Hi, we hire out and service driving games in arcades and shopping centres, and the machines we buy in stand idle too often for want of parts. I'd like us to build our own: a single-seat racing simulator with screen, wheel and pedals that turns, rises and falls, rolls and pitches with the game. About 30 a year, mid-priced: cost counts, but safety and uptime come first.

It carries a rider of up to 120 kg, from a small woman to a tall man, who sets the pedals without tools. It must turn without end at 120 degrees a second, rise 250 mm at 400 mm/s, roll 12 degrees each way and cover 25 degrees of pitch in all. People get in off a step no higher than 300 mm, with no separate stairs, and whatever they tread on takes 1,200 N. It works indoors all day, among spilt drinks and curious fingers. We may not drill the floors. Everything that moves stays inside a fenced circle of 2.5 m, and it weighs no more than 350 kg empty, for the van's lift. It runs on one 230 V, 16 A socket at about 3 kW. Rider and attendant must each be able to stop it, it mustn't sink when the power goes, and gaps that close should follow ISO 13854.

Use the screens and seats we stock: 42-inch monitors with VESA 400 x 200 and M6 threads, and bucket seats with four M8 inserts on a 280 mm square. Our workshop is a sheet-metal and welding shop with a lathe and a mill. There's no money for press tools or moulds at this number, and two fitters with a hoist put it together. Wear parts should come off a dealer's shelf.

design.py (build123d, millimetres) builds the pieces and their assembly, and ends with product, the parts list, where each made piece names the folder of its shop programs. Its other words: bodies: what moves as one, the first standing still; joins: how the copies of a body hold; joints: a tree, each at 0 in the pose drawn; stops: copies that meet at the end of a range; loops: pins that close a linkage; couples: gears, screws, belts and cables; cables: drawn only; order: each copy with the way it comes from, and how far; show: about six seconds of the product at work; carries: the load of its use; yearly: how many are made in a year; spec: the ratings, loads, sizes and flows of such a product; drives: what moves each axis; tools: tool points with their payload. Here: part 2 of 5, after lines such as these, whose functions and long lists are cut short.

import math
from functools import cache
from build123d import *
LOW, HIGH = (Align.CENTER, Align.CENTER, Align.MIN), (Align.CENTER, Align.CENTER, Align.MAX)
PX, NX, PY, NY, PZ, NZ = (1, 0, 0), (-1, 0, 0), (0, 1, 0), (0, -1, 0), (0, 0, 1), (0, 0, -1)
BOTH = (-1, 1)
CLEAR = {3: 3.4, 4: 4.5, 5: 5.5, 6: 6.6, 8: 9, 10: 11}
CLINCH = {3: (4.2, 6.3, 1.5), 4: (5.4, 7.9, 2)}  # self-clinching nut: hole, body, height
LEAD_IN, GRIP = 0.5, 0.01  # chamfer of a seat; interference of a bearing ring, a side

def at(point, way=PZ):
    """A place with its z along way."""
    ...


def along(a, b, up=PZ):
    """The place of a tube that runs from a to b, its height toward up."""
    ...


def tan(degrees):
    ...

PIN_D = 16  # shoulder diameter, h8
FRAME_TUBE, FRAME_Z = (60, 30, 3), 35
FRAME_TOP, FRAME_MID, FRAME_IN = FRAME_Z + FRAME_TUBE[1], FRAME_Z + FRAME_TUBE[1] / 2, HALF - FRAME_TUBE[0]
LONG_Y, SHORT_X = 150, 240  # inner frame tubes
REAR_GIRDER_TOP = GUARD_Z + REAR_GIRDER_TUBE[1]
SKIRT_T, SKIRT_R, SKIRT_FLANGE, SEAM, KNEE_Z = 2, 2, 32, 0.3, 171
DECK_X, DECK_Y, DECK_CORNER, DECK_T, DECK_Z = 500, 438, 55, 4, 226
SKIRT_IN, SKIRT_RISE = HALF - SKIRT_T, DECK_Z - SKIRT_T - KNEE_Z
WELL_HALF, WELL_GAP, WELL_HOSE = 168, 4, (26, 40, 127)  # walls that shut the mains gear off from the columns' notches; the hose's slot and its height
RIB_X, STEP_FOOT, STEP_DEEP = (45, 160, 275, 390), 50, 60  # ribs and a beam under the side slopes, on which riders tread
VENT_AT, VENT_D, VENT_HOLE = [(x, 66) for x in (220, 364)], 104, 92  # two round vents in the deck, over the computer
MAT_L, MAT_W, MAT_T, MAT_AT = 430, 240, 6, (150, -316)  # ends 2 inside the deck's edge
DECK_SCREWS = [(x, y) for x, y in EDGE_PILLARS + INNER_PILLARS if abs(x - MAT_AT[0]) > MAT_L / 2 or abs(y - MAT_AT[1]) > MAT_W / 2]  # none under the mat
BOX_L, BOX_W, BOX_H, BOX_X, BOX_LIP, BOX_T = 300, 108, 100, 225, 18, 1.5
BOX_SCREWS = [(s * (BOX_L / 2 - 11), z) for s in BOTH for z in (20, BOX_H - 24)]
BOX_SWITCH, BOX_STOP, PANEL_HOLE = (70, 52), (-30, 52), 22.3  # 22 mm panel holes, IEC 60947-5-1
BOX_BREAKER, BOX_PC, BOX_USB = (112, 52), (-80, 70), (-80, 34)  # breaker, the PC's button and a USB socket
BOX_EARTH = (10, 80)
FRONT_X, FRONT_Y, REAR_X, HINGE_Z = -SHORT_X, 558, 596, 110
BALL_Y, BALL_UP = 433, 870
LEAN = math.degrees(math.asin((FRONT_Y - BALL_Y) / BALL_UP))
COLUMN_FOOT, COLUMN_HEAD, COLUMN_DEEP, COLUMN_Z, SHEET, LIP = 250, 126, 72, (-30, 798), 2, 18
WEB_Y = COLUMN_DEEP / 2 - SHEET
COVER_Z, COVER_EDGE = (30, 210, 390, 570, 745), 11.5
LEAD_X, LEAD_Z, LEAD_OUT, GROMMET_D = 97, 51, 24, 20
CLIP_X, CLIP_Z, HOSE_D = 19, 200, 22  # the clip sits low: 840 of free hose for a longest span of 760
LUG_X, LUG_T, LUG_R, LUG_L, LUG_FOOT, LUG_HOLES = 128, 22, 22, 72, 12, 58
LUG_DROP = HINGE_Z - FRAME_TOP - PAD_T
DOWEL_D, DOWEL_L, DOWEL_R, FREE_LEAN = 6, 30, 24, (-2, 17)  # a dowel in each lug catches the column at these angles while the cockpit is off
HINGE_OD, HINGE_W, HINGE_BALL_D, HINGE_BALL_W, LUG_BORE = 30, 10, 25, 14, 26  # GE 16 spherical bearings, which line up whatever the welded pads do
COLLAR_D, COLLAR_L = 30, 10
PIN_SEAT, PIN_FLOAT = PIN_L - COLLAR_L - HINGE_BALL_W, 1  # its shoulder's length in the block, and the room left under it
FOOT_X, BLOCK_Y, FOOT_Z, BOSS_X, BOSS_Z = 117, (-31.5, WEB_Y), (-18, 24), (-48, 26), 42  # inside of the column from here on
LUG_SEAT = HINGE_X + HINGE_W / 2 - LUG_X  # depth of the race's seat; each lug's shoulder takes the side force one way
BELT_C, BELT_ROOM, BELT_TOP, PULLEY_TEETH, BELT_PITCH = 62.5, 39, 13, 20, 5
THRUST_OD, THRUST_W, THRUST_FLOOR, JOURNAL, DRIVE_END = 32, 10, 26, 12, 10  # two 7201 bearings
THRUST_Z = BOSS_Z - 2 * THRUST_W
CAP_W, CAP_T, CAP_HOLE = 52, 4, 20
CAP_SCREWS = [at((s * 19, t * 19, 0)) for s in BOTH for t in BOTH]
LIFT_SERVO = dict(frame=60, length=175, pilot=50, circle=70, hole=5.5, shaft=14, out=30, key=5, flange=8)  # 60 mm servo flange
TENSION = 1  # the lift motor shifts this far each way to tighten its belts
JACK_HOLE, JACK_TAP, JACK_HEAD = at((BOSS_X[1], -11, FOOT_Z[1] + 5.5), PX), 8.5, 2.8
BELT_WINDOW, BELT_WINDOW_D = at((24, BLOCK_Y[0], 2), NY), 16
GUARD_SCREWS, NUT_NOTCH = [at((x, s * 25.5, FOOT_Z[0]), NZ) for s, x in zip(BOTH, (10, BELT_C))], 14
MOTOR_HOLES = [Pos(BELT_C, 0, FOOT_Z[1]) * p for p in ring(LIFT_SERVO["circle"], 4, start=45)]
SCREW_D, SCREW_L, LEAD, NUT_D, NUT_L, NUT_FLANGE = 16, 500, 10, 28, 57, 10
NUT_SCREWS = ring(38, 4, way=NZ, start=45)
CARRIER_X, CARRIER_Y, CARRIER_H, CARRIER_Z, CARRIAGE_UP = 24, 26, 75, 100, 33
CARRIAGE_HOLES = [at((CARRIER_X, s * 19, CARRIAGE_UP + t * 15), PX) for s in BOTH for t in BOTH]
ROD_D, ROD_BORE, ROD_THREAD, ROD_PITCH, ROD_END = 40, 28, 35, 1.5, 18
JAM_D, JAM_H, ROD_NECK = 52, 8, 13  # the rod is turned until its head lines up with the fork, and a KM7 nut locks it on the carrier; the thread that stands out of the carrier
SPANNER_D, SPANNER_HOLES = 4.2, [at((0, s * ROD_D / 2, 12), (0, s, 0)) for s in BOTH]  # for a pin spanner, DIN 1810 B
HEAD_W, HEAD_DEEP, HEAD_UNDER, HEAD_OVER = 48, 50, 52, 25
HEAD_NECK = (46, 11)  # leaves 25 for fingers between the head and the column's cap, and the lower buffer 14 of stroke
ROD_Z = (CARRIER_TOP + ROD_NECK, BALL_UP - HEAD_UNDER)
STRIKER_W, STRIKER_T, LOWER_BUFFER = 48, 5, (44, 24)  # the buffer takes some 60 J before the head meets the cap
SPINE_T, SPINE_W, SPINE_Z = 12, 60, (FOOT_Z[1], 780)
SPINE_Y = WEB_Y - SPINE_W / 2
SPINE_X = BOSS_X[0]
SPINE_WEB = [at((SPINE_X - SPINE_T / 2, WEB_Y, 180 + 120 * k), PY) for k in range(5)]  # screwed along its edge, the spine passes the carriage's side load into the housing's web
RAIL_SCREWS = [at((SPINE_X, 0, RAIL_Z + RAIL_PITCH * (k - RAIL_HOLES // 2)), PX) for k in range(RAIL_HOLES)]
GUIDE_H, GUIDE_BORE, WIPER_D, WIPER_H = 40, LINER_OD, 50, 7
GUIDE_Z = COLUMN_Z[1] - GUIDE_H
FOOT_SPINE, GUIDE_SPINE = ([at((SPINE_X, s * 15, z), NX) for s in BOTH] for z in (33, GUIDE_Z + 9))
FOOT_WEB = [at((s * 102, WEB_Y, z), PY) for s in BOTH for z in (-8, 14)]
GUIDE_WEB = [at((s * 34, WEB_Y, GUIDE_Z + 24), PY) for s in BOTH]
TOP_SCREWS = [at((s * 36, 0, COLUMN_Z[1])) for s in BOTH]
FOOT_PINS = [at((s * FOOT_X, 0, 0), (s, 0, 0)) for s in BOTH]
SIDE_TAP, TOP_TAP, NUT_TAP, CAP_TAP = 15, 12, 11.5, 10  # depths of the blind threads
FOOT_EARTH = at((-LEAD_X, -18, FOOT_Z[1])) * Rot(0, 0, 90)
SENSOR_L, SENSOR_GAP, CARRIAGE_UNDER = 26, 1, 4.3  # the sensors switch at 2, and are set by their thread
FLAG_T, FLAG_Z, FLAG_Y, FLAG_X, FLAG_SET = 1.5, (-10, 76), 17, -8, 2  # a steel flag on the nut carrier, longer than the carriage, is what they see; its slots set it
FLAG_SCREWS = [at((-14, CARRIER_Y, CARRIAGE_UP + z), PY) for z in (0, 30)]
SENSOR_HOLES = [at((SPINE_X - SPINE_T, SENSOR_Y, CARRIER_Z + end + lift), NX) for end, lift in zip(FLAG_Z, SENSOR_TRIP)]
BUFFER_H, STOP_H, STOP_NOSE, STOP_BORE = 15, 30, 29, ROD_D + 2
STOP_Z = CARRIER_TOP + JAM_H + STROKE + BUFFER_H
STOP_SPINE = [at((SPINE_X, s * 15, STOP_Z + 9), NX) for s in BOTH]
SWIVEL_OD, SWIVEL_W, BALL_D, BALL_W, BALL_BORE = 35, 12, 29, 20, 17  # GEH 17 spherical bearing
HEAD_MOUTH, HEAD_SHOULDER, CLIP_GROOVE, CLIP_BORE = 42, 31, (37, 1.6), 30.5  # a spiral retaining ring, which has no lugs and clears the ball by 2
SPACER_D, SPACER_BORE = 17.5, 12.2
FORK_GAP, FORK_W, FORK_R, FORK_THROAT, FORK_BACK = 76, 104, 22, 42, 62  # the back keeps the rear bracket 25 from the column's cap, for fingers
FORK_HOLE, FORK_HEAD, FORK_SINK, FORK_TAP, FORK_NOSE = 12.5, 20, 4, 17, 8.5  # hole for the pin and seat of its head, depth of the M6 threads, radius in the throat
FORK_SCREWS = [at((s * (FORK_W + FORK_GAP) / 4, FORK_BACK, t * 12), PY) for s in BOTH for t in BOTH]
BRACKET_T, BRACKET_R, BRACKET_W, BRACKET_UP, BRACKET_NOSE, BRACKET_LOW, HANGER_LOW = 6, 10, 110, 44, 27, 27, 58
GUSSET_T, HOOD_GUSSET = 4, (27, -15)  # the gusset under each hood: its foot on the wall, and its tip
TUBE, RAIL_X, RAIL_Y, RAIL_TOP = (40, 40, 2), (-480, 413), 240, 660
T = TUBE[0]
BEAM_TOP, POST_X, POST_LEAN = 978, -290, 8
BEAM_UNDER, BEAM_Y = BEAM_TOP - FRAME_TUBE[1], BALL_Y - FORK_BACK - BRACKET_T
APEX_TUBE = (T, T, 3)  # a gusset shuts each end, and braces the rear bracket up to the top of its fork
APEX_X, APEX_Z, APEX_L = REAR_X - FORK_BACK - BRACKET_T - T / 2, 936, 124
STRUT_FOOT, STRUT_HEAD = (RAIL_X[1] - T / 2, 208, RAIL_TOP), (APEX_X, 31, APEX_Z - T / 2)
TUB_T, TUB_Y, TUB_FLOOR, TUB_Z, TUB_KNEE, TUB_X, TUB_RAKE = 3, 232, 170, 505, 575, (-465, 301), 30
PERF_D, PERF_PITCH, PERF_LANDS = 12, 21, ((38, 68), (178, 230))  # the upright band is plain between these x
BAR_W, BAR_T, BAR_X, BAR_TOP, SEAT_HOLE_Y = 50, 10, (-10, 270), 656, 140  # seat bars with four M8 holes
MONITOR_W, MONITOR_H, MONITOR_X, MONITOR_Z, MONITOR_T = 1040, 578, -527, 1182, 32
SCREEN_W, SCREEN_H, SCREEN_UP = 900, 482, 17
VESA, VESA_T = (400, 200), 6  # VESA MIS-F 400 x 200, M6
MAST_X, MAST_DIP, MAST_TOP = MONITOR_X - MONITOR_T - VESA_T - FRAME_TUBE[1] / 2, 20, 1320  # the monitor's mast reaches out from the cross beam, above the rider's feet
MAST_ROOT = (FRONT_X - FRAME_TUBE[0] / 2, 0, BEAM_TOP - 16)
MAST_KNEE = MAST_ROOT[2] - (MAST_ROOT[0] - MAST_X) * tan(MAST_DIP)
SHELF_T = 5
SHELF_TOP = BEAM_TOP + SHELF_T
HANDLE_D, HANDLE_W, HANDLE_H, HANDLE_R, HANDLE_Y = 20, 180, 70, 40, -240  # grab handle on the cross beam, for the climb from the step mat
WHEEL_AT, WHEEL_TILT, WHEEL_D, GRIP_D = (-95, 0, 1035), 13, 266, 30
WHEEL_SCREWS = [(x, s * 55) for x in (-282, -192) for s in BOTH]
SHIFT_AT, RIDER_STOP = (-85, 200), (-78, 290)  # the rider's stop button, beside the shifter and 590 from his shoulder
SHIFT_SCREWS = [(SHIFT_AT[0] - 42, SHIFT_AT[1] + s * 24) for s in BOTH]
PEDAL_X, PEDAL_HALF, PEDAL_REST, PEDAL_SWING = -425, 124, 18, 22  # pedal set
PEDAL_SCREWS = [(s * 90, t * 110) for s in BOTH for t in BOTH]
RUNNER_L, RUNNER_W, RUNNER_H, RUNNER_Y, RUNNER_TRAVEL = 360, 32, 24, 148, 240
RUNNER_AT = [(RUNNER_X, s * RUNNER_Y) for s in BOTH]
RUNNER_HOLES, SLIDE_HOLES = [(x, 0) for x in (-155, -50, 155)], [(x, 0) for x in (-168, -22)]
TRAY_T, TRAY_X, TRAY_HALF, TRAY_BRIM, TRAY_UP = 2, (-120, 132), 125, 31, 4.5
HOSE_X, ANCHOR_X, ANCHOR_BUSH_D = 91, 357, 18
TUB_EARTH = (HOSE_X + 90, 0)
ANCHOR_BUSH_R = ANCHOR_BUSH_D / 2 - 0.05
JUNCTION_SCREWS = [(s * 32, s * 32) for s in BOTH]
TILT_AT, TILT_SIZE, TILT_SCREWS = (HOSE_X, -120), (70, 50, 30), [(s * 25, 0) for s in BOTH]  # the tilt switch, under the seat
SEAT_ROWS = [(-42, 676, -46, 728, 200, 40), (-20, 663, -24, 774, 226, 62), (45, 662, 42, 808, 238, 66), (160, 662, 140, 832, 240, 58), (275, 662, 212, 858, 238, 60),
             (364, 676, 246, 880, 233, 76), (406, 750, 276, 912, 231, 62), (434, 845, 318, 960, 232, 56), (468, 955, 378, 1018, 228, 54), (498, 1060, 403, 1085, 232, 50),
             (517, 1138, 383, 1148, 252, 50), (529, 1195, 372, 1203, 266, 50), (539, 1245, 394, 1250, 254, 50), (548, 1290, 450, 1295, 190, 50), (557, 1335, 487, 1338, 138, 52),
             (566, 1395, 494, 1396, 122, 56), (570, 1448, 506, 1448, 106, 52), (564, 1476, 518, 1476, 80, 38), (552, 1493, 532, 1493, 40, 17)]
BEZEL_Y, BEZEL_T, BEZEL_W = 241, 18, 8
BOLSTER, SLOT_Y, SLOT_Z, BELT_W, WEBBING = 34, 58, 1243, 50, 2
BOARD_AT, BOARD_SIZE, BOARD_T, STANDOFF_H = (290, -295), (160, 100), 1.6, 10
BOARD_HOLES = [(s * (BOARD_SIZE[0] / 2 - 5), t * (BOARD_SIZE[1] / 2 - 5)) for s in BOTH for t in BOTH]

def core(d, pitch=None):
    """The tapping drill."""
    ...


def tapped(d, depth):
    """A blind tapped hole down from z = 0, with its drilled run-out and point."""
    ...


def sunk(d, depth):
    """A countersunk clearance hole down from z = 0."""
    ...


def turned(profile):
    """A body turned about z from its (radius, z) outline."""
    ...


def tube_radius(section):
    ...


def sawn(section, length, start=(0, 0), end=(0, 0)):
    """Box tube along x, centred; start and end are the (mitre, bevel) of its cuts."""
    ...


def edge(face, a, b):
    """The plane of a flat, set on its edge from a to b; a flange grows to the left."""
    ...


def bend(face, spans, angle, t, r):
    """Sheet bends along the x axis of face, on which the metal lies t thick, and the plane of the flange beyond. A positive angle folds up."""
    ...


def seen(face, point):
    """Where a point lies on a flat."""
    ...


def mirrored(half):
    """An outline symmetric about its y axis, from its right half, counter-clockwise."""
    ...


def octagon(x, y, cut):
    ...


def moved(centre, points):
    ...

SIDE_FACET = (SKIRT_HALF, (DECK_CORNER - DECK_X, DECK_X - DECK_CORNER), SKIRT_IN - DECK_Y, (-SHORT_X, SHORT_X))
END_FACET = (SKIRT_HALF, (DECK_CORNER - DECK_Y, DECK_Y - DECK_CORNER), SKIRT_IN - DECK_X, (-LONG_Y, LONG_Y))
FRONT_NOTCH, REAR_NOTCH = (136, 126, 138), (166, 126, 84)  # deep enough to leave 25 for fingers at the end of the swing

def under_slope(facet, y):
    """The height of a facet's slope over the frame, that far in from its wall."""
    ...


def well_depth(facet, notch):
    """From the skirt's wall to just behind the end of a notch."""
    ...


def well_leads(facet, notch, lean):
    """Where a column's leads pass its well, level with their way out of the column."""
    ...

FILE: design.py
def well(facet, notch, lean):
    """A channel round a column's foot, open below, so that what is spilt there goes to the floor plate. The front ones stand on the frame; the rear one steps over its girder, and passes the hose."""
    t, deep = SKIRT_T, well_depth(facet, notch)
    back, x, reach = Plane.XZ.offset(-deep - t), WELL_HALF - t, deep - t
    top, low = under_slope(facet, reach), WELL_GAP if lean else REAR_GIRDER_TOP - FRAME_TOP + WELL_GAP / 2
    step_y = SKIRT_IN - FRAME_IN - 2 * WELL_GAP
    with BuildPart() as wall:
        with BuildSketch(back):
            Polygon(*mirrored([(x, low), (x, top), (x - 2 * t, top), (x - 2 * t, under_slope(facet, deep))]), align=None)
            with Locations(*[seen(back, p.position) for p in well_leads(facet, notch, lean)]):
                Circle(GROMMET_D / 2, mode=Mode.SUBTRACT)
            if lean:
                Rectangle(STEP_FOOT, 2 * WELL_GAP, align=(Align.CENTER, Align.MIN))
            else:
                with Locations((0, WELL_HOSE[2] - FRAME_TOP)):
                    SlotOverall(WELL_HOSE[1], WELL_HOSE[0], rotation=90, mode=Mode.SUBTRACT)
        extrude(amount=t)
        for side in BOTH:
            knuckle, wing = bend(edge(back, *[(side * x, top), (side * x, low)][::side]), [(0, top - low)], 90, t, t)
            add(knuckle)
            corners = [(reach, top), (reach, low), *([] if lean else [(step_y, low), (step_y, WELL_GAP)]), (SEAM, WELL_GAP), (SEAM, under_slope(facet, 0) - 2 * t), (2 * t, under_slope(facet, 2 * t))]
            with BuildSketch(wing):
                Polygon(*[seen(wing, (side * WELL_HALF, y, z)) for y, z in corners][::side], align=None)
            extrude(amount=t)
    return wall.part


def make_front_well():
    return well(SIDE_FACET, FRONT_NOTCH, LEAN)


def make_rear_well():
    return well(END_FACET, REAR_NOTCH, 0)


STEP_Y = well_depth(SIDE_FACET, FRONT_NOTCH)
STEP_TOP = under_slope(SIDE_FACET, STEP_Y)


def make_skirt_beam():
    """Runs on from the well under the slope's upper edge, with a foot on the rear cross tube."""
    x0, x1, low, foot = FRONT_X + WELL_HALF + SKIRT_T, RIB_X[-1] + SKIRT_T, STEP_TOP - STEP_DEEP, STEP_FOOT / 2
    with BuildPart() as beam:
        with BuildSketch():
            Polygon((x0, low), (SHORT_X - 2 * foot, low), (SHORT_X - foot, 0), (SHORT_X + foot, 0), (SHORT_X + 2 * foot, low), (x1, low), (x1, STEP_TOP), (x0, STEP_TOP), align=None)
        extrude(amount=SKIRT_T)
    return beam.part


def make_skirt_rib():
    """Stands on the side tube, between the skirt's wall and the beam."""
    relief = 2 * SKIRT_T
    with BuildPart() as rib:
        with BuildSketch():
            Polygon((0, 0), (STEP_FOOT, 0), (STEP_Y, STEP_TOP - STEP_DEEP), (STEP_Y, STEP_TOP), (relief, under_slope(SIDE_FACET, relief)), (0, under_slope(SIDE_FACET, 0) - relief), align=None)
        extrude(amount=SKIRT_T)
    return rib.part


def make_deck():
    with BuildPart() as deck:
        with BuildSketch() as flat:
            Polygon(*octagon(DECK_X, DECK_Y, DECK_CORNER), align=None)
            fillet(flat.vertices(), 10)
            with Locations(*VENT_AT):
                Circle(VENT_HOLE / 2, mode=Mode.SUBTRACT)
        extrude(amount=DECK_T)
        with Locations(*[(*p, DECK_T) for p in DECK_SCREWS]):
            add(sunk(5, DECK_T), mode=Mode.SUBTRACT)
    return deck.part


def make_step_mat():
    with BuildPart() as mat:
        with BuildSketch():
            RectangleRounded(MAT_L, MAT_W, 30)
        extrude(amount=MAT_T)
    return mat.part


BOX_BACK = BOX_W / 2 - BOX_T


def make_switch_box():
    """Stands on the front slope: x along it, y up the slope, open to the rear for the panel."""
    t, r = BOX_T, BOX_T
    x, front, back, drop = BOX_L / 2 - t - r, t + r - BOX_W / 2, BOX_BACK - t - r, BOX_H - t - r
    top = Plane.XY.offset(BOX_H - t)
    with BuildPart() as box:
        with BuildSketch(top):
            Polygon((-x, front), (x, front), (x, BOX_BACK), (-x, BOX_BACK), align=None)
        extrude(amount=t)
        knuckle, wall = bend(edge(top, (x, front), (-x, front)), [(1, 2 * x - 1)], -90, t, r)
        add(knuckle)
        with BuildSketch(wall):
            Polygon((1, 0), (2 * x - 1, 0), (2 * x - 1, 2), (2 * x + r - SEAM, 2), (2 * x + r - SEAM, drop), (SEAM - r, drop), (SEAM - r, 2), (1, 2), align=None)
        extrude(amount=t)
        for side in BOTH:
            rim = edge(top, (side * x, 0), (side * x, -side))
            y0, y1 = -side * (front + 1), -side * back
            knuckle, wall = bend(rim, [sorted((y0, y1))], -90, t, r)
            add(knuckle)
            nose = -side * (front - r + SEAM)
            with BuildSketch(wall):
                Polygon(*[(y0, 0), (y1, 0), (y1, drop), (nose, drop), (nose, 2), (y0, 2)][::-side], align=None)
            extrude(amount=t)
            knuckle, lip = bend(edge(wall, *[(y1, drop), (y1, 4)][::-side]), [(0, drop - 4)], -90, t, r)
            add(knuckle)
            with BuildSketch(lip):
                Rectangle(drop - 4, BOX_LIP - t - r, align=Align.MIN)
                with Locations(*[seen(lip, (u, 0, z)) for u, z in BOX_SCREWS if u * side > 0]):
                    Circle(CLINCH[3][0] / 2, mode=Mode.SUBTRACT)
            extrude(amount=t)
    return box.part


def make_switch_panel():
    with BuildPart() as panel:
        with BuildSketch():
            with Locations((0, BOX_H / 2 + 1)):
                RectangleRounded(BOX_L, BOX_H - 2, 2)
            with Locations(*BOX_SCREWS):
                Circle(CLEAR[3] / 2, mode=Mode.SUBTRACT)
            with Locations(BOX_SWITCH, BOX_STOP, BOX_BREAKER, BOX_PC, BOX_USB):
                Circle(PANEL_HOLE / 2, mode=Mode.SUBTRACT)
            with Locations(BOX_EARTH):
                Circle(5 / 2, mode=Mode.SUBTRACT)
        extrude(amount=BOX_T)
    return panel.part


# ================================================================ Column
def half_width(z):
    return (COLUMN_FOOT + (COLUMN_HEAD - COLUMN_FOOT) * (z - COLUMN_Z[0]) / (COLUMN_Z[1] - COLUMN_Z[0])) / 2


COVER_SCREWS = [at((s * (half_width(z) - COVER_EDGE), -COLUMN_DEEP / 2, z), NY) for s in BOTH for z in COVER_Z]
CLIP_HOLE = at((CLIP_X, COLUMN_DEEP / 2, CLIP_Z), PY)
GROMMETS = [at((s * LEAD_X, WEB_Y, LEAD_Z), PY) for s in BOTH]


def make_column_housing():
    t, web = SHEET, Plane.XZ.offset(-COLUMN_DEEP / 2)
    right = [(half_width(z) - 2 * t, z) for z in (COLUMN_Z[0], COLUMN_Z[1] - 0.4)]
    length, deep = math.dist(*right), COLUMN_DEEP - 5 * t
    catch = [DOWEL_R * math.sin(math.radians(lean)) + s * DOWEL_D / 2 for s, lean in zip(BOTH, FREE_LEAN)]
    with BuildPart() as housing:
        with BuildSketch(web):
            Polygon(*mirrored(right), align=None)
            for d, places in ((CLEAR[6], FOOT_WEB + GUIDE_WEB), (CLEAR[5], SPINE_WEB), (GROMMET_D, GROMMETS), (5, [CLIP_HOLE])):
                with Locations(*[seen(web, p.position) for p in places]):
                    Circle(d / 2, mode=Mode.SUBTRACT)
        extrude(amount=t)
        for side, ends in zip(BOTH, ([(-x, z) for x, z in right], right[::-1])):
            knuckle, wall = bend(edge(web, *ends), [(0, length)], 90, t, t)
            add(knuckle)
            with BuildSketch(wall):
                Rectangle(length, deep, align=Align.MIN)
                with Locations(seen(wall, (side * half_width(0), 0, 0))):
                    Circle(COLLAR_D / 2 + 1, mode=Mode.SUBTRACT)  # passes the hinge spacer
                with Locations(seen(wall, (side * half_width(COLUMN_Z[0]), sum(catch) / 2, COLUMN_Z[0]))):
                    RectangleRounded(22, catch[1] - catch[0], 1, mode=Mode.SUBTRACT)  # the lug's dowel stands in this notch
            extrude(amount=t)
            knuckle, lip = bend(edge(wall, (0, deep), (1, deep)), [(0, length)], 90, t, t)
            add(knuckle)
            with BuildSketch(lip):
                Rectangle(length, LIP - 2 * t, align=Align.MIN)
                with Locations(*[seen(lip, p.position) for p in COVER_SCREWS if p.position.X * side > 0]):
                    Circle(CLINCH[4][0] / 2, mode=Mode.SUBTRACT)
            extrude(amount=t)
    return housing.part


def make_column_cover():
    with BuildPart() as cover:
        with BuildSketch() as flat:
            Polygon(*mirrored([(half_width(z) - 1, z) for z in COLUMN_Z]), align=None)
            fillet(flat.vertices(), 2)
            with Locations(*[(p.position.X, p.position.Z) for p in COVER_SCREWS]):
                Circle(CLEAR[4] / 2, mode=Mode.SUBTRACT)
        extrude(amount=SHEET)
    return cover.part


def make_column_cap():
    with BuildPart() as cap:
        with BuildSketch():
            RectangleRounded(COLUMN_HEAD, COLUMN_DEEP, 2 * SHEET)
            Circle(ROD_D / 2 + 2, mode=Mode.SUBTRACT)
            with Locations(*[(p.position.X, p.position.Y) for p in TOP_SCREWS]):
                Circle(CLEAR[5] / 2, mode=Mode.SUBTRACT)
        extrude(amount=SHEET)
    return cap.part


def lug_outline():
    """Origin on the pin, y up."""
    with BuildSketch() as outline:
        Circle(LUG_R)
        Rectangle(2 * LUG_R, LUG_DROP, align=(Align.CENTER, Align.MAX))
        with Locations((0, LUG_FOOT / 2 - LUG_DROP)):
            Rectangle(LUG_L, LUG_FOOT)
    return outline.sketch


LUG_SCREWS = [at((s * LUG_HOLES / 2, LUG_FOOT - LUG_DROP, LUG_T / 2), PY) for s in BOTH]
LUG_DOWEL = Pos(0, -DOWEL_R, 0)


def make_hinge_lug():
    with BuildPart() as lug:
        extrude(lug_outline(), amount=LUG_T)
        with Locations((0, 0, LUG_T)):
            CounterBoreHole(LUG_BORE / 2, HINGE_OD / 2 - GRIP, LUG_SEAT)
            Cone(HINGE_OD / 2 - GRIP, HINGE_OD / 2 - GRIP + LEAD_IN, LEAD_IN, align=HIGH, mode=Mode.SUBTRACT)
        with Locations(*LUG_SCREWS):
            Hole(CLEAR[8] / 2)
        with Locations(LUG_DOWEL):
            Hole(DOWEL_D / 2)
    return lug.part


COLLAR_BORE = PIN_D + 0.1


def collar_outside():
    """From the ball's side to the block's."""
    return [(COLLAR_D / 2 - 3, COLLAR_L), (COLLAR_D / 2, COLLAR_L - 3), (COLLAR_D / 2, 0)]


def make_hinge_spacer():
    with BuildPart() as spacer:
        add(turned([*collar_outside(), (0, 0), (0, COLLAR_L)]))
        Hole(COLLAR_BORE / 2)
    return spacer.part


def block(x0, x1, z0, z1):
    """A block across the inside of the column."""
    return Pos(x0, BLOCK_Y[0], z0) * Box(x1 - x0, BLOCK_Y[1] - BLOCK_Y[0], z1 - z0, align=Align.MIN, mode=Mode.PRIVATE)


PILOT_ROOM, PIN_THREAD, EARTH_TAP = (LIFT_SERVO["pilot"] + 2 * TENSION, 4), 24, 12.5
KEY_HOLE, KEY_HOLE_D = at((0, BLOCK_Y[0], FOOT_Z[0] + 5.5), NY), 6  # reaches the set screw of the screw's pulley


def make_foot_block():
    with BuildPart() as foot:
        add([block(-FOOT_X, FOOT_X, *FOOT_Z), block(*BOSS_X, FOOT_Z[1], BOSS_Z)])
        with BuildSketch(Plane.XY.offset(FOOT_Z[0])):  # room for the belts
            SlotCenterPoint((BELT_C / 2, 0), (BELT_C, 0), BELT_ROOM)
        extrude(amount=BELT_TOP - FOOT_Z[0], mode=Mode.SUBTRACT)
        with Locations((BELT_C, 0, FOOT_Z[1])):
            CounterBoreHole(BELT_ROOM / 2, PILOT_ROOM[0] / 2, PILOT_ROOM[1])
        with Locations((0, 0, BOSS_Z)):
            CounterBoreHole(THRUST_FLOOR / 2, THRUST_OD / 2, BOSS_Z - THRUST_Z)
            Cone(THRUST_OD / 2, THRUST_OD / 2 + LEAD_IN, LEAD_IN, align=HIGH, mode=Mode.SUBTRACT)
            with Locations(*CAP_SCREWS):
                add(tapped(4, CAP_TAP), mode=Mode.SUBTRACT)
        with Locations(*MOTOR_HOLES):
            Hole(5 / 2 + TENSION)
        with Locations(*FOOT_PINS):
            Cylinder(PIN_D / 2, PIN_SEAT + PIN_FLOAT, align=HIGH, mode=Mode.SUBTRACT)
            Cone(PIN_D / 2, PIN_D / 2 + LEAD_IN, LEAD_IN, align=HIGH, mode=Mode.SUBTRACT)
            add(tapped(12, PIN_SEAT + PIN_THREAD), mode=Mode.SUBTRACT)
        with Locations(*FOOT_WEB, *FOOT_SPINE):
            add(tapped(6, SIDE_TAP), mode=Mode.SUBTRACT)
        with Locations(FOOT_EARTH):
            add(tapped(5, EARTH_TAP), mode=Mode.SUBTRACT)
        with Locations(*GUARD_SCREWS):
            add(tapped(4, CAP_TAP), mode=Mode.SUBTRACT)
        with Locations(JACK_HOLE):
            add(tapped(4, JACK_TAP), mode=Mode.SUBTRACT)
        for place, d in ((KEY_HOLE, KEY_HOLE_D), (BELT_WINDOW, BELT_WINDOW_D)):
            with Locations(place):
                Cylinder(d / 2, -BLOCK_Y[0], align=HIGH, mode=Mode.SUBTRACT)
    return foot.part


def make_belt_guard():
    """Shuts the belts' room from below on two screws of its own; the motor's nuts stand free in its notches."""
    with BuildPart() as guard:
        with BuildSketch():
            with Locations((BELT_C / 2, 0)):
                RectangleRounded(BELT_C + BELT_ROOM + 10, -2 * BLOCK_Y[0], 5)
            with Locations(*[(p.position.X, p.position.Y + math.copysign(NUT_NOTCH / 2, p.position.Y)) for p in MOTOR_HOLES]):
                RectangleRounded(NUT_NOTCH, 2 * NUT_NOTCH, 5, mode=Mode.SUBTRACT)
            with Locations(*[(p.position.X, p.position.Y) for p in GUARD_SCREWS]):
                Circle(CLEAR[4] / 2, mode=Mode.SUBTRACT)
        extrude(amount=SHEET)
    return guard.part


def make_bearing_cap():
    with BuildPart() as cap:
        with BuildSketch():
            RectangleRounded(CAP_W, CAP_W, 6)
            Circle(CAP_HOLE / 2, mode=Mode.SUBTRACT)
            with Locations(*CAP_SCREWS):
                Circle(CLEAR[4] / 2, mode=Mode.SUBTRACT)
        extrude(amount=CAP_T)
    return cap.part


def make_striker():
    """Covers the ball nut's flange, and lands flat on the lower buffer."""
    with BuildPart() as striker:
        with BuildSketch():
            RectangleRounded(STRIKER_W, STRIKER_W, 4)
            Circle(SCREW_D / 2 + 1, mode=Mode.SUBTRACT)
        extrude(amount=STRIKER_T)
        with Locations(*NUT_SCREWS):
            add(sunk(5, STRIKER_T), mode=Mode.SUBTRACT)
    return striker.part


SPINE_SUNK = [p * Pos(0, 0, SPINE_T) for p in FOOT_SPINE + STOP_SPINE + GUIDE_SPINE]


def make_spine():
    with BuildPart() as spine:
        with BuildSketch(Plane.XY.offset(SPINE_Z[0])):
            with Locations((0, SPINE_Y)):
                Rectangle(SPINE_T, SPINE_W, align=(Align.MAX, Align.CENTER))
        extrude(amount=SPINE_Z[1] - SPINE_Z[0])
        with Locations((-SPINE_X, 0, 0)):
            for d, places in ((4, RAIL_SCREWS), (8, SENSOR_HOLES)):
                with Locations(*places):
                    Hole(d / 2)
            with Locations(*SPINE_SUNK):
                add(sunk(6, SPINE_T), mode=Mode.SUBTRACT)
            with Locations(*SPINE_WEB):
                add(tapped(5, TOP_TAP), mode=Mode.SUBTRACT)
    return spine.part


ROD_SEAT = ROD_END + 3  # depth of the rod's thread
NUT_ROOM = CARRIER_H - ROD_SEAT - 2.5  # depth of the nut's bore
FLAG_TAP, FLAG_LEG = 8, Plane((0, CARRIER_Y, 0), PZ, PY)


def make_nut_carrier():
    with BuildPart() as carrier:
        Box(2 * CARRIER_X, 2 * CARRIER_Y, CARRIER_H, align=LOW)
        chamfer(carrier.edges().filter_by(Axis.Z), 2)
        add(turned([(0, 0), (NUT_D / 2 + LEAD_IN, 0), (NUT_D / 2, LEAD_IN), (NUT_D / 2, NUT_ROOM), (core(ROD_THREAD, ROD_PITCH) / 2, NUT_ROOM), (core(ROD_THREAD, ROD_PITCH) / 2, CARRIER_H - ROD_SEAT),
                    (ROD_THREAD / 2, CARRIER_H - ROD_SEAT), (ROD_THREAD / 2, CARRIER_H), (0, CARRIER_H)]), mode=Mode.SUBTRACT)
        with Locations(*NUT_SCREWS):
            add(tapped(5, NUT_TAP), mode=Mode.SUBTRACT)
        with Locations(*CARRIAGE_HOLES):
            Hole(CLEAR[5] / 2)
        with Locations(*FLAG_SCREWS):
            add(tapped(4, FLAG_TAP), mode=Mode.SUBTRACT)
    return carrier.part


def make_sensor_flag():
    """Origin under the nut carrier, on the rod's axis. Its foot runs level with the carriage's underside."""
    t, root, length = FLAG_T, SPINE_X + CARRIAGE_UNDER + 2 * FLAG_T, FLAG_Z[1] - FLAG_Z[0]
    with BuildPart() as flag:
        with BuildSketch(FLAG_LEG) as flat:
            with Locations((FLAG_Z[0], root)):
                Rectangle(length, FLAG_X - root, align=Align.MIN)
            chamfer(flat.vertices().group_by(Axis.Y)[-1], 6)
            with Locations(*[seen(FLAG_LEG, p.position) for p in FLAG_SCREWS]):
                SlotCenterToCenter(2 * FLAG_SET, CLEAR[4], mode=Mode.SUBTRACT)
        extrude(amount=t)
        knuckle, foot = bend(edge(FLAG_LEG, (FLAG_Z[1], root), (FLAG_Z[0], root)), [(0, length)], -90, t, t)
        add(knuckle)
        with BuildSketch(foot):
            Rectangle(length, CARRIER_Y - t - FLAG_Y, align=Align.MIN)
        extrude(amount=t)
    return flag.part


ROD_L, RELIEF, ROD_FOOT = ROD_Z[1] - ROD_Z[0], 3, ROD_END + ROD_NECK


def rod_end(length):
    """M35 x 1.5 with its relief: (radius, distance from the shoulder)."""
    r = ROD_THREAD / 2
    return [(r - 1.1, length), (r, length - 1.1), (r, RELIEF), (r - 1.1, RELIEF), (r - 1.1, 0), (ROD_D / 2 - LEAD_IN, 0), (ROD_D / 2, -3 * LEAD_IN)]


def make_push_rod():
    with BuildPart() as rod:
        add(turned([(ROD_BORE / 2, -ROD_FOOT), *[(r, -z) for r, z in rod_end(ROD_FOOT)], *[(r, ROD_L + z) for r, z in reversed(rod_end(ROD_END))], (ROD_BORE / 2, ROD_L + ROD_END)]))
        with Locations(*SPANNER_HOLES):
            Cylinder(SPANNER_D / 2, ROD_D / 2, align=HIGH, mode=Mode.SUBTRACT)
    return rod.part


TIP_D, TIP_BORE, TIP_L, TIP_SEAT = ROD_BORE - 0.3, DRIVE_END + 0.1, 7.8, 8


def make_tip_bush():
    """Steadies the screw's free end inside the rod."""
    with BuildPart() as bush:
        Cylinder(TIP_D / 2, TIP_L, align=LOW)
        chamfer(bush.edges().filter_by(GeomType.CIRCLE).sort_by(Axis.Z)[-1], 1)
        Hole(TIP_BORE / 2)
    return bush.part


def make_rod_guide():
    with BuildPart() as guide:
        add(block(SPINE_X, -SPINE_X, 0, GUIDE_H))
        with Locations((0, 0, GUIDE_H)):
            CounterBoreHole(GUIDE_BORE / 2, WIPER_D / 2, WIPER_H)
            Cone(WIPER_D / 2, WIPER_D / 2 + LEAD_IN, LEAD_IN, align=HIGH, mode=Mode.SUBTRACT)
        with Locations((0, 0, -GUIDE_Z)):
            with Locations(*GUIDE_WEB, *GUIDE_SPINE):
                add(tapped(6, SIDE_TAP), mode=Mode.SUBTRACT)
            with Locations(*TOP_SCREWS):
                add(tapped(5, TOP_TAP), mode=Mode.SUBTRACT)
    return guide.part


def make_stop_block():
    """Origin on the rod's axis, at the face that carries the upper buffer."""
    with BuildPart() as stop:
        with Locations((SPINE_X, SPINE_Y, 0)):
            Box(STOP_NOSE - SPINE_X, SPINE_W, STOP_H, align=(Align.MIN, Align.CENTER, Align.MIN))
        Hole(STOP_BORE / 2)
        with Locations((0, 0, -STOP_Z)):
            with Locations(*STOP_SPINE):
                add(tapped(6, SIDE_TAP), mode=Mode.SUBTRACT)
    return stop.part


# ================================================================ Top joints
HEAD_SEAT, CLIP_SEAT, HEAD_CORE = 10, 12.5, ROD_SEAT + 5  # the bore ends this far from the ball's centre, behind the shoulder and beyond the groove


def head_outline(under):
    with BuildSketch() as outline:
        with Locations((0, (HEAD_OVER - under) / 2)):
            Rectangle(HEAD_DEEP, HEAD_OVER + under)
        fillet(outline.vertices().group_by(Axis.Y)[-1], 6)
    return outline.sketch

def make_joint_head():
    """Built lying, the pin along z and the rod toward -y."""
    w, r, groove = HEAD_W / 2, SWIVEL_OD / 2 - GRIP, SWIVEL_W / 2
    with BuildPart() as head:
        with BuildSketch(Plane.XY.offset(-w)):
            add(head_outline(HEAD_UNDER - HEAD_NECK[1]))
        extrude(amount=HEAD_W)
        with Locations(at((0, -HEAD_UNDER, 0), PY)):
            Cylinder(HEAD_NECK[0] / 2, HEAD_NECK[1], align=LOW)
        add(turned([(0, -w), (HEAD_MOUTH / 2, -w), (HEAD_MOUTH / 2, -HEAD_SEAT), (HEAD_SHOULDER / 2, -HEAD_SEAT), (HEAD_SHOULDER / 2, -groove), (r, -groove), (r, groove), (CLIP_GROOVE[0] / 2, groove),
                    (CLIP_GROOVE[0] / 2, groove + CLIP_GROOVE[1]), (r, groove + CLIP_GROOVE[1]), (r, CLIP_SEAT - LEAD_IN), (r + LEAD_IN, CLIP_SEAT), (HEAD_MOUTH / 2, CLIP_SEAT), (HEAD_MOUTH / 2, w), (0, w)]), mode=Mode.SUBTRACT)
        with Locations(at((0, -HEAD_UNDER, 0), NY)):
            Cylinder(ROD_THREAD / 2, ROD_SEAT, align=HIGH, mode=Mode.SUBTRACT)
            Cylinder(core(ROD_THREAD, ROD_PITCH) / 2, HEAD_CORE, align=HIGH, mode=Mode.SUBTRACT)
    return head.part


HEAD_LYING = at((0, 0, 0), PX)
SPACER_L, SPIGOT_L = (FORK_GAP - BALL_W - 0.1) / 2, BALL_W / 2 - 0.5  # the pin, at 20 N m, draws the cheeks over the last 0.1


SPACER_FACE = math.sqrt(BALL_D ** 2 - BALL_W ** 2) / 2  # radius of the ball's flat
SPACER_CROWN = (math.sqrt(BALL_D ** 2 - SPACER_D ** 2) - BALL_W) / 2  # height at which the sphere meets the neck


def spacer_spigot():
    r = BALL_BORE / 2 - 0.015
    return [(r - LEAD_IN, -SPIGOT_L), (r, LEAD_IN - SPIGOT_L), (r, 0)]


def make_joint_spacer():
    """Misalignment spacer: its shoulder carries on the ball's sphere, so that the race bears in full to 28 degrees each way; on the ball alone it does to 19."""
    with BuildPart() as spacer:
        with BuildSketch(Plane.XZ):
            with BuildLine():
                Polyline((SPACER_D / 2, SPACER_CROWN), (SPACER_D / 2, SPACER_L), (SPACER_BORE / 2, SPACER_L), (SPACER_BORE / 2, -SPIGOT_L), *spacer_spigot(), (SPACER_FACE, 0))
                RadiusArc((SPACER_FACE, 0), (SPACER_D / 2, SPACER_CROWN), -BALL_D / 2)
            make_face()
        revolve(axis=Axis.Z)
    return spacer.part


def make_joint_fork():
    with BuildPart() as fork:
        with BuildSketch(Plane.XY.offset(-FORK_R)) as plan:
            Polygon(*mirrored([(0, FORK_THROAT), (FORK_GAP / 2, FORK_THROAT), (FORK_GAP / 2, -FORK_R), (FORK_W / 2, -FORK_R), (FORK_W / 2, FORK_BACK)]), align=None)
            fillet([v for v in plan.vertices() if abs(v.Y - FORK_THROAT) < 0.01 and v.X], FORK_NOSE)
            chamfer([v for v in plan.vertices() if abs(v.Y + FORK_R) < 0.01], 1)
        extrude(amount=2 * FORK_R)
        with Locations(at((FORK_W / 2, 0, 0), PX)):
            CounterBoreHole(FORK_HOLE / 2, FORK_HEAD / 2, FORK_SINK, depth=FORK_W / 2)
        with Locations(at((-FORK_W / 2, 0, 0), NX)):
            Cylinder(6, FORK_W / 2, align=HIGH, mode=Mode.SUBTRACT)  # M12
        with Locations(*FORK_SCREWS):
            add(tapped(6, FORK_TAP), mode=Mode.SUBTRACT)
    return fork.part


def joint_bracket(low, width):
    """Carries a fork, and hoods the joint from above."""
    t, wall, neck = BRACKET_T, Plane.XZ.offset(-FORK_BACK - BRACKET_T), 25
    top = BRACKET_UP - BRACKET_R
    with BuildPart() as bracket:
        with BuildSketch(wall):
            Polygon(*mirrored([(width / 2, -low), (width / 2, FORK_R), (neck, top)]), align=None)
            with Locations(*[seen(wall, p.position) for p in FORK_SCREWS]):
                Circle(CLEAR[6] / 2, mode=Mode.SUBTRACT)
        extrude(amount=t)
        knuckle, hood = bend(edge(wall, (0, top), (1, top)), [(-neck, neck)], 90, t, BRACKET_R)
        add(knuckle)
        with BuildSketch(hood) as flat:
            Polygon(*mirrored([(neck, 0), (16, FORK_BACK - BRACKET_R + BRACKET_NOSE)]), align=None)
            fillet(flat.vertices().group_by(Axis.Y)[-1], 6)
        extrude(amount=t)
    return bracket.part


def make_front_bracket():
    return joint_bracket(BRACKET_LOW, BRACKET_W)


def make_rear_bracket():
    return joint_bracket(HANGER_LOW, APEX_L)


def make_hood_gusset():
    """Lies flat: x toward the cockpit and y up, from the ball."""
    foot, tip = HOOD_GUSSET
    with BuildPart() as gusset:
        with BuildSketch() as flat:
            Polygon((FORK_BACK, foot), (FORK_BACK, BRACKET_UP), (tip, BRACKET_UP), (tip, BRACKET_UP - 3), align=None)
            fillet(flat.vertices().group_by(Axis.X)[-1].sort_by(Axis.Y)[-1], BRACKET_R)
        extrude(amount=GUSSET_T)
    return gusset.part


def make_apex_gusset():
    """Lies flat, like the hood's. It leaves half the tube's wall bare for the bead."""
    back, lap, z = FORK_BACK + BRACKET_T, APEX_TUBE[2] / 2, APEX_Z - HINGE_Z - BALL_UP
    with BuildPart() as gusset:
        with BuildSketch() as flat:
            Polygon((FORK_BACK + lap, z - T / 2 + lap), (back + T - lap, z - T / 2 + lap), (back + T - lap, z + T / 2), (back + GUSSET_T, FORK_R), (FORK_BACK + lap, FORK_R), align=None)
            fillet(flat.vertices().group_by(Axis.Y)[0], tube_radius(APEX_TUBE) - lap)
        extrude(amount=GUSSET_T)
    return gusset.part


# ================================================================ Cockpit frame
STRUT_RUN = Vector(STRUT_HEAD) - Vector(STRUT_FOOT)
STRUT_PLACE = along(STRUT_FOOT, STRUT_HEAD, up=(STRUT_RUN.Z, 0, -STRUT_RUN.X))
STRUT_CUT = tuple(-math.degrees(math.atan(way.Z / Plane(STRUT_PLACE).x_dir.Z)) for way in (Plane(STRUT_PLACE).y_dir, Plane(STRUT_PLACE).z_dir))
POST_ENDS = [(POST_X + (z - RAIL_TOP) * tan(POST_LEAN), z) for z in (RAIL_TOP, BEAM_UNDER)]
MAST_ENDS = [MAST_ROOT, (MAST_X, 0, MAST_KNEE), (MAST_X, 0, MAST_TOP)]
SIDE_RAIL = (TUBE, RAIL_X[1] - RAIL_X[0] - T / 2, (0, 0), (-45, 0))  # the tub is open at the front, for the pedals and the rider's legs
RAIL_CENTRE = RAIL_X[0] + SIDE_RAIL[1] / 2
END_RAIL = (TUBE, 2 * RAIL_Y - T, (45, 0), (-45, 0))
POST = (TUBE, math.dist(*POST_ENDS), (0, POST_LEAN), (0, POST_LEAN))
BEAM = (FRAME_TUBE, 2 * BEAM_Y)
STRUT = (TUBE, STRUT_RUN.length, STRUT_CUT, STRUT_CUT)
APEX = (APEX_TUBE, APEX_L)
MAST_FOOT = (FRAME_TUBE, math.dist(*MAST_ENDS[:2]), (0, -MAST_DIP), (0, -45 - MAST_DIP / 2))
MAST = (FRAME_TUBE, MAST_TOP - MAST_KNEE, (0, 45 + MAST_DIP / 2), (0, 0))
RAIL_HOLE, APEX_HOLE = at((ANCHOR_X - RAIL_CENTRE, T / 2, 0), PY), at((0, 4, T / 2))
APEX_VENT, APEX_VENT_D = at((APEX_L / 4, T / 2, 0), PY), 3  # lets the air out as the gussets are welded on


def make_side_rail():
    with BuildPart() as rail:
        add(sawn(*SIDE_RAIL))
        with Locations(RAIL_HOLE):
            Hole(ANCHOR_BUSH_D / 2)
    return rail.part


def make_end_rail():
    with BuildPart() as rail:
        add(sawn(*END_RAIL))
    return rail.part


def make_post():
    with BuildPart() as post:
        add(sawn(*POST))
    return post.part


def make_cross_beam():
    with BuildPart() as beam:
        add(sawn(*BEAM))
    return beam.part


def make_strut():
    with BuildPart() as strut:
        add(sawn(*STRUT))
    return strut.part


def make_apex_tube():
    with BuildPart() as tube:
        add(sawn(*APEX))
        with Locations(APEX_HOLE):
            Hole(ANCHOR_BUSH_D / 2)
        with Locations(APEX_VENT):
            Cylinder(APEX_VENT_D / 2, APEX_TUBE[2], align=HIGH, mode=Mode.SUBTRACT)
    return tube.part


def make_anchor_bush():
    """Welded through a tube; takes the M10 screw of a harness plate."""
    r = ANCHOR_BUSH_R
    return turned([(5, 0), (r - 1, 0), (r, 1), (r, T - 1), (r - 1, T), (5, T)])


def make_mast_foot():
    with BuildPart() as tube:
        add(sawn(*MAST_FOOT))
    return tube.part


def make_mast():
    with BuildPart() as tube:
        add(sawn(*MAST))
    return tube.part


BAR_L = 2 * (RAIL_Y - T)


def make_seat_bar():
    with BuildPart() as bar:
        Box(BAR_L, BAR_W, BAR_T)
        with GridLocations(2 * SEAT_HOLE_Y, 0, 2, 1):
            Hole(CLEAR[8] / 2)
    return bar.part


def perforation(x0, x1, rake, rows, first, gap, lands):
    """Staggered rows from x0 to a raked end at x1 + rake * y."""
    spots = [(x0 + 22 + PERF_PITCH * (k + row % 2 / 2), first + gap * row) for row in range(rows) for k in range(45)]
    return [(x, y) for x, y in spots if x < x1 + rake * y - 16 and not any(a < x < b for a, b in lands)]


RUNNER_SCREWS, TRAY_SCREWS = ([p for centre in RUNNER_AT for p in moved(centre, holes)] for holes in (RUNNER_HOLES, SLIDE_HOLES))
TUB_M4 = moved((HOSE_X, 0), JUNCTION_SCREWS) + moved(TILT_AT, TILT_SCREWS)


def make_tub():
    t, rise, out = TUB_T, TUB_KNEE - TUB_Z, TUB_Y - TUB_FLOOR
    slope = math.degrees(math.atan2(rise, out))
    low, high = 2 * t * tan(slope / 2), 2 * t * tan(45 - slope / 2)
    widths, rakes = (math.hypot(rise, out) - low - high, RAIL_TOP - T - TUB_KNEE - high), (tan(TUB_RAKE) * math.sin(math.radians(slope)), tan(TUB_RAKE))
    with BuildPart() as tub:
        with BuildSketch():
            with Locations((sum(TUB_X) / 2, 0)):
                Rectangle(TUB_X[1] - TUB_X[0], 2 * (TUB_FLOOR - low))
            for d, spots in ((30, [(HOSE_X, 0)]), (5, [TUB_EARTH]), (CLEAR[4], TUB_M4), (CLEAR[6], RUNNER_SCREWS), (22, [(x, s * SEAT_HOLE_Y) for x in BAR_X for s in BOTH])):
                with Locations(*spots):
                    Circle(d / 2, mode=Mode.SUBTRACT)
        extrude(amount=t)
        for side in BOTH:
            face, start, rear = Plane((0, 0, 0), x_dir=(side, 0, 0), z_dir=PZ), TUB_FLOOR - low, TUB_X[1]
            for angle, width, rake, rows in zip((slope, 90 - slope), widths, rakes, ((4, 18, 19, ()), (2, 16, 17, PERF_LANDS))):
                knuckle, face = bend(edge(face, (0, start), (1, start)), [sorted((side * TUB_X[0], side * rear))], angle, t, t)
                add(knuckle)
                with BuildSketch(face):
                    Polygon(*[(side * x, y) for x, y in ((TUB_X[0], 0), (rear, 0), (rear + rake * width, width), (TUB_X[0], width))][::side], align=None)
                    with Locations(*[(side * x, y) for x, y in perforation(TUB_X[0], rear, rake, *rows)]):
                        Circle(PERF_D / 2, mode=Mode.SUBTRACT)
                extrude(amount=t)
                start, rear = width, rear + rake * width
    return tub.part


def make_pedal_tray():
    """Hangs by its brims between the runners; origin under the pedal set."""
    t, wall = TRAY_T, RUNNER_H - TRAY_UP - 3 * TRAY_T
    with BuildPart() as tray:
        with BuildSketch():
            with Locations((sum(TRAY_X) / 2, 0)):
                Rectangle(TRAY_X[1] - TRAY_X[0], 2 * TRAY_HALF)
            with Locations(*PEDAL_SCREWS):
                Circle(CLEAR[6] / 2, mode=Mode.SUBTRACT)
        extrude(amount=t)
        for side in BOTH:
            face, start, (x0, x1) = Plane((0, 0, 0), x_dir=(side, 0, 0), z_dir=PZ), TRAY_HALF, sorted(side * x for x in TRAY_X)
            for angle, width in ((90, wall), (-90, TRAY_BRIM)):
                knuckle, face = bend(edge(face, (0, start), (1, start)), [(x0, x1)], angle, t, t)
                add(knuckle)
                with BuildSketch(face) as flat:
                    with Locations((x0, 0)):
                        Rectangle(x1 - x0, width, align=Align.MIN)
                    if angle < 0:
                        fillet(flat.vertices().group_by(Axis.Y)[-1], 8)
                        with Locations(*[seen(face, (x - PEDAL_X, y, 0)) for x, y in TRAY_SCREWS if y * side > 0]):
                            Circle(CLEAR[6] / 2, mode=Mode.SUBTRACT)
                extrude(amount=t)
                start = width
    return tray.part


def make_wheel_shelf():
    with BuildPart() as shelf:
        with BuildSketch() as flat:
            Polygon((-300, -110), (-195, -110), (-170, -90), (-170, 155), (-48, 155), (-48, 320), (-120, 320), (-195, 245), (-268, 245), (-268, 120), (-300, 90), align=None)
            fillet(flat.vertices(), 10)
            for d, spots in ((CLEAR[6], WHEEL_SCREWS + SHIFT_SCREWS), (54, [SHIFT_AT]), (PANEL_HOLE, [RIDER_STOP])):
                with Locations(*spots):
                    Circle(d / 2, mode=Mode.SUBTRACT)
        extrude(amount=SHELF_T)
    return shelf.part


def make_grab_handle():
    """Round bar, bent; its feet stand on z = 0."""
    half = HANDLE_W / 2
    with BuildPart() as handle:
        with BuildLine():
            FilletPolyline((-half, 0, 0), (-half, 0, HANDLE_H), (half, 0, HANDLE_H), (half, 0, 0), radius=HANDLE_R)
        with BuildSketch():
            with Locations((-half, 0)):
                Circle(HANDLE_D / 2)
        sweep()
    return handle.part


def make_monitor_plate():
    w, h = VESA[0] / 2 + 20, VESA[1] / 2 + 20
    with BuildPart() as plate:
        with BuildSketch() as flat:
            Rectangle(2 * w, 2 * h)
            with GridLocations(w + 20, 0, 2, 1):
                Rectangle(w - 100, 2 * h - 90, mode=Mode.SUBTRACT)
            fillet(flat.vertices(), 15)
            with GridLocations(*VESA, 2, 2):
                Circle(CLEAR[6] / 2, mode=Mode.SUBTRACT)
        extrude(amount=VESA_T)
    return plate.part


def make_motion_board():
    with BuildPart() as board:
        with BuildSketch():
            RectangleRounded(*BOARD_SIZE, 3)
            with Locations(*BOARD_HOLES):
                Circle(1.6, mode=Mode.SUBTRACT)
        extrude(amount=BOARD_T)
    return board.part


# ================================================================ Bought: seat, harness, monitor and controls
def seat_section(bx, bz, ex, ez, w, pad):
    """The trough across the seat: shell outside, padding inside."""
    deep, wall = math.hypot(ex - bx, ez - bz), min(BOLSTER, 0.3 * w)
    hollow, tip = deep - pad, min(14, 0.3 * (deep - pad))
    crown = (w - 0.6 * wall, deep)
    shell = [(0, 0), (0.45 * w, 0), (0.8 * w, 0), (0.98 * w, 0.12 * deep), (w, 0.5 * deep), (w, deep - 2 * tip), (w - 0.15 * wall, deep), crown]
    lining = [(0, pad), (0.3 * w, pad), (w - 2.6 * wall, pad), (w - 1.5 * wall, pad + 0.25 * hollow), (w - 1.25 * wall, deep - tip), (w - wall, deep), crown]
    edges = []
    for half in (shell, lining):
        poles = [(bx + (ex - bx) * v / deep, u, bz + (ez - bz) * v / deep) for u, v in [*[(-u, v) for u, v in half[:0:-1]], *half]]
        edges.append(Edge.make_bspline(poles, [0, 0, 0, *range(len(poles) - 2), *[len(poles) - 3] * 3], 3))
    return Wire(edges)


def padding(row, lift):
    """A point (x, z) that far above the padding, on the seat's middle line."""
    bx, bz, ex, ez, _, pad = SEAT_ROWS[row]
    k = (pad + lift) / math.hypot(ex - bx, ez - bz)
    return bx + (ex - bx) * k, bz + (ez - bz) * k


SEAT_SCREWS = [(x, s * SEAT_HOLE_Y) for x in BAR_X for s in BOTH]


def belt_opening(grow):
    """For the lap belt."""
    with BuildSketch() as opening:
        Polygon((118, 732), (252, 722), (246, 818), align=None)
        fillet(opening.vertices(), 16)
        if grow:
            offset(amount=grow)
    return opening.sketch


def make_seat():
    with BuildPart() as seat:
        add(Solid.make_loft([seat_section(*row) for row in SEAT_ROWS]))
        with Locations(*[(*p, BAR_TOP) for p in SEAT_SCREWS]):
            Cylinder(16, 34, align=LOW)
            Cylinder(4, 18, align=LOW, mode=Mode.SUBTRACT)
        for side in BOTH:
            extrude(Plane.XZ.offset(side * BEZEL_Y) * belt_opening(BEZEL_W), amount=BEZEL_T, dir=(0, side, 0))  # moulded bezel
            extrude(Plane.XZ.offset(side * 280) * belt_opening(0), amount=130, dir=(0, side, 0), mode=Mode.SUBTRACT)
        with BuildSketch(Plane.YZ.offset(440)):  # for the shoulder straps
            with Locations(*[(s * SLOT_Y, SLOT_Z) for s in BOTH]):
                RectangleRounded(72, 40, 14)
        extrude(amount=140, mode=Mode.SUBTRACT)
    return seat.part


def webbing(stations):
    """A strap through stations (middle, half its width as a vector)."""
    sections = []
    for k, (middle, half) in enumerate(stations):
        middle, half = Vector(middle), Vector(half)
        ways = [(Vector(b[0]) - Vector(a[0])).normalized() for a, b in zip(stations[max(k - 1, 0):], stations[max(k, 1):k + 2])]
        thick = sum(ways, Vector()).cross(half).normalized() * WEBBING / 2
        sections.append([middle - half - thick, middle + half - thick, middle + half + thick, middle - half + thick])
    sides = [Face.make_surface_from_curves(Edge.make_line(a[k - 1], a[k]), Edge.make_line(b[k - 1], b[k])) for a, b in zip(sections, sections[1:]) for k in range(4)]
    return Solid(Shell([*sides, *[Face(Wire.make_polygon(end)) for end in (sections[0], sections[-1])]]))


BUCKLE_AT, ANCHOR_T = (190, 0, 738), 3
APEX_ANCHOR = (APEX_X - APEX_HOLE.position.Y, 0, APEX_Z + T / 2)


def make_harness():
    """Two lap straps and two shoulder straps that meet in the buckle."""
    x, _, z = BUCKLE_AT
    half, (ax, _, az) = BELT_W / 2, Vector(APEX_ANCHOR) + Vector(14.5, 0, 80)
    with BuildPart() as harness:
        with Locations(BUCKLE_AT):
            Cylinder(38, 16)
        for s in BOTH:
            add(webbing([((ANCHOR_X - 14, s * 244, 652), (12, 0, 21)), ((316, s * 244, 669), (11, 0, 24)), ((268, s * 247, 692), (7, 0, 16)), ((246, s * 247, 706), (12, 0, 9)), ((230, s * 247, 738), (15, 0, 0)),
                         ((226, s * 240, 764), (13, 0, 0)), ((222, s * 215, 769), (14, 0, 0)), ((212, s * 160, 762), (20, 0, 0)), ((x + 4, s * 80, z + 4), (half, 0, 0)), ((x, s * 25, z), (half - 3, 0, 0))]))
            with Locations(Pos(266, s * 248, 693) * Rot(0, 28, 0)):  # adjuster
                Box(20, 7, 44)
            down = [((px, s * y, pz), (0, half, 0)) for (px, pz), y in zip((padding(k, lift) for k, lift in ((11, 12), (9, 12), (8, 14), (7, 16), (6, 20))), (SLOT_Y, SLOT_Y, 54, 50, 44))]
            add(webbing([((ax, s * 13, az), (0, 12, 0)), ((ax, s * 15, az + 25), (0, 14, 0)), ((ax, s * 20, az + 55), (0, 17, 0)), ((537, s * 48, 1200), (0, half, 0)), ((548, s * SLOT_Y, SLOT_Z - 12), (0, half, 0)), ((540, s * SLOT_Y, SLOT_Z - 4), (0, half, 0)),
                         ((484, s * SLOT_Y, SLOT_Z - 6), (0, half, 0)), *down, ((285, s * 34, z + 14), (0, half - 3, 0)), ((x + 20, s * 15, z + 4), (0, 13, 0))]))
    return harness.part


def make_lap_anchor():
    with BuildPart() as anchor:
        with BuildSketch() as flat:
            Polygon((-14, -14), (14, -14), (34, 26), (-34, 26), align=None)
            fillet(flat.vertices(), 5)
            Circle(CLEAR[10] / 2, mode=Mode.SUBTRACT)
        extrude(amount=ANCHOR_T)
    return anchor.part


def make_shoulder_anchor():
    with BuildPart() as anchor:
        with BuildSketch(Plane.XZ):
            with BuildLine():
                FilletPolyline((-14, ANCHOR_T / 2), (17, ANCHOR_T / 2), (17, 100), radius=4)
            trace(line_width=ANCHOR_T)
        extrude(amount=28, both=True)
        Hole(CLEAR[10] / 2)
    return anchor.part


def make_monitor():
    """Faces +z, y up."""
    with BuildPart() as monitor:
        with BuildSketch():
            RectangleRounded(MONITOR_W, MONITOR_H, 6)
        extrude(amount=-18)
        fillet(monitor.edges().group_by(Axis.Z)[-1], 3)
        with BuildSketch(Plane.XY.offset(-9)):  # seam between bezel and back
            Rectangle(MONITOR_W + 2, MONITOR_H + 2)
            RectangleRounded(MONITOR_W - 3, MONITOR_H - 3, 4.5, mode=Mode.SUBTRACT)
        extrude(amount=-1.5, mode=Mode.SUBTRACT)
        with BuildSketch(Plane.XY.offset(-18)):
            Rectangle(MONITOR_W - 80, MONITOR_H - 110)
        extrude(amount=18 - MONITOR_T, taper=50)
        with Locations((0, SCREEN_UP)):
            Box(SCREEN_W, SCREEN_H, 6, align=HIGH, mode=Mode.SUBTRACT)
        with Locations((0, 0, -MONITOR_T)):
            with GridLocations(*VESA, 2, 2):
                Cylinder(3, 12, align=LOW, mode=Mode.SUBTRACT)
    return monitor.part


def make_screen():
    with BuildPart() as screen:
        with Locations((0, SCREEN_UP, -6)):
            Box(SCREEN_W - 3, SCREEN_H - 3, 3, align=LOW)
    return screen.part


WHEEL = Pos(WHEEL_AT) * Rot(0, 90 - WHEEL_TILT, 0)  # z toward the rider, x down
WHEEL_BASE_AT = (FRONT_X, 0, SHELF_TOP)


def make_wheel_base():
    axis = Pos(WHEEL_BASE_AT).inverse() * WHEEL
    with BuildPart() as base:
        for x, w, h in ((-56, 140, 44), (-42, 166, 55), (20, 196, 66), (70, 200, 70), (88, 170, 62)):
            with BuildSketch(Plane.YZ.offset(x)) as section:
                Rectangle(w, h, align=(Align.CENTER, Align.MIN))
                fillet(section.vertices().group_by(Axis.Y)[-1], 0.6 * h)
        loft(ruled=True)
        with Locations(axis):
            add(turned([(0, -85), (36, -85), (36, -55), (30, -42), (0, -42)]))
            add(turned([(0, -96), (20.1, -96), (20.1, -84), (15.05, -84), (15.05, -40), (0, -40)]), mode=Mode.SUBTRACT)
        with Locations(*moved((-FRONT_X, 0), WHEEL_SCREWS)):
            Cylinder(3, 12, align=LOW, mode=Mode.SUBTRACT)
    return base.part


def make_wheel_hub():
    """Shaft, hub, three spokes and two shift paddles."""
    reach = (WHEEL_D - GRIP_D) / 2
    with BuildPart() as hub:
        add(turned([(0, -95.9), (20, -95.9), (20, -84.1), (15, -84.1), (15, -39), (30, -39), (38, -12), (38, 4), (32, 10), (0, 12)]))
        with BuildSketch(Plane.XY.offset(-2)) as spokes:
            Polygon((-16, -reach), (14, -reach), (24, -50), (55, -18), (reach, -14), (reach, 14), (55, 18), (24, 50), (14, reach), (-16, reach), (-30, 40), (-30, -40), align=None)
            with Locations(*[(0, s * 85) for s in BOTH], (82, 0)):
                Circle(7, mode=Mode.SUBTRACT)
        extrude(amount=4)
        with BuildSketch(Plane.XY.offset(-32)):
            Rectangle(24, 170)
            with GridLocations(0, 176, 1, 2):
                RectangleRounded(100, 30, 12)
        extrude(amount=3)
        with Locations(*[(x, s * 56, 2) for x in (-14, 0, 14) for s in BOTH]):
            Cylinder(5, 6, align=LOW)  # buttons
        Torus(reach, GRIP_D / 2, mode=Mode.SUBTRACT)
    return hub.part


def make_wheel_rim():
    with BuildPart() as rim:
        Torus((WHEEL_D - GRIP_D) / 2, GRIP_D / 2)
    return rim.part


def make_shifter():
    """Hangs under the shelf."""
    with BuildPart() as shifter:
        with BuildSketch(Plane.XZ) as side:
            Polygon((-56, 0), (-60, -78), (5, -80), (38, -50), (26, 0), align=None)
            fillet(side.vertices().sort_by(Axis.Y)[:3], 12)
        extrude(amount=38, both=True)
        add(turned([(0, 0), (25, 0), (24, 12), (9, 36), (6, 38), (6, 50), (0, 50)]))
        with Locations((4, 0, 62)):
            Sphere(20)
        with Locations(*moved((-SHIFT_AT[0], -SHIFT_AT[1]), SHIFT_SCREWS)):
            Cylinder(3, 12, align=HIGH, mode=Mode.SUBTRACT)
    return shifter.part


PEDAL_Y, PEDAL_PIVOT = (-95, 0, 95), (-45, 52)


def make_pedal_base():
    with BuildPart() as base:
        with BuildSketch(Plane.XZ) as side:
            Polygon((-120, 0), (125, 0), (125, 14), (-10, 36), (-25, 66), (-120, 66), align=None)
            fillet(side.vertices().sort_by(Axis.Y)[2:], 6)
        extrude(amount=PEDAL_HALF, both=True)
        with Locations(*[(PEDAL_PIVOT[0], y, PEDAL_PIVOT[1]) for y in PEDAL_Y]):
            Cylinder(11.05, 22.1, rotation=(90, 0, 0), mode=Mode.SUBTRACT)
            with Locations(*[Rot(0, -lean, 0) for lean in (PEDAL_REST, PEDAL_REST + PEDAL_SWING)]):  # the slot's ends stop the arm
                Box(14, 22.1, 60, align=LOW, mode=Mode.SUBTRACT)
        with Locations(*PEDAL_SCREWS):
            Cylinder(3, 12, align=LOW, mode=Mode.SUBTRACT)
    return base.part


def make_pedal():
    with BuildPart() as pedal:
        Cylinder(11, 22, rotation=(90, 0, 0))
        Box(14, 20, 130, align=LOW)
        with BuildSketch(Plane.YZ.offset(7)):
            with Locations((0, 120)):
                RectangleRounded(58, 85, 10)
                with GridLocations(36, 26, 2, 3):
                    Circle(4, mode=Mode.SUBTRACT)
        extrude(amount=4)
    return pedal.part


RUNNER_FLOOR, SLIDE_TAP, RELEASE_D, RELEASE_Z, RELEASE_OUT = 8, 10, 8, (17, 38), (12, 40)


def slide_section(play):
    """The sliding member with its ball tracks as one section"""
    with BuildSketch(Plane.YZ) as section:
        Polygon(*mirrored([(13 + play, RUNNER_FLOOR - play), (13 + play, 16 + play), (9 + play, 16 + play), (9 + play, RUNNER_H)]), align=None)
    return section.sketch
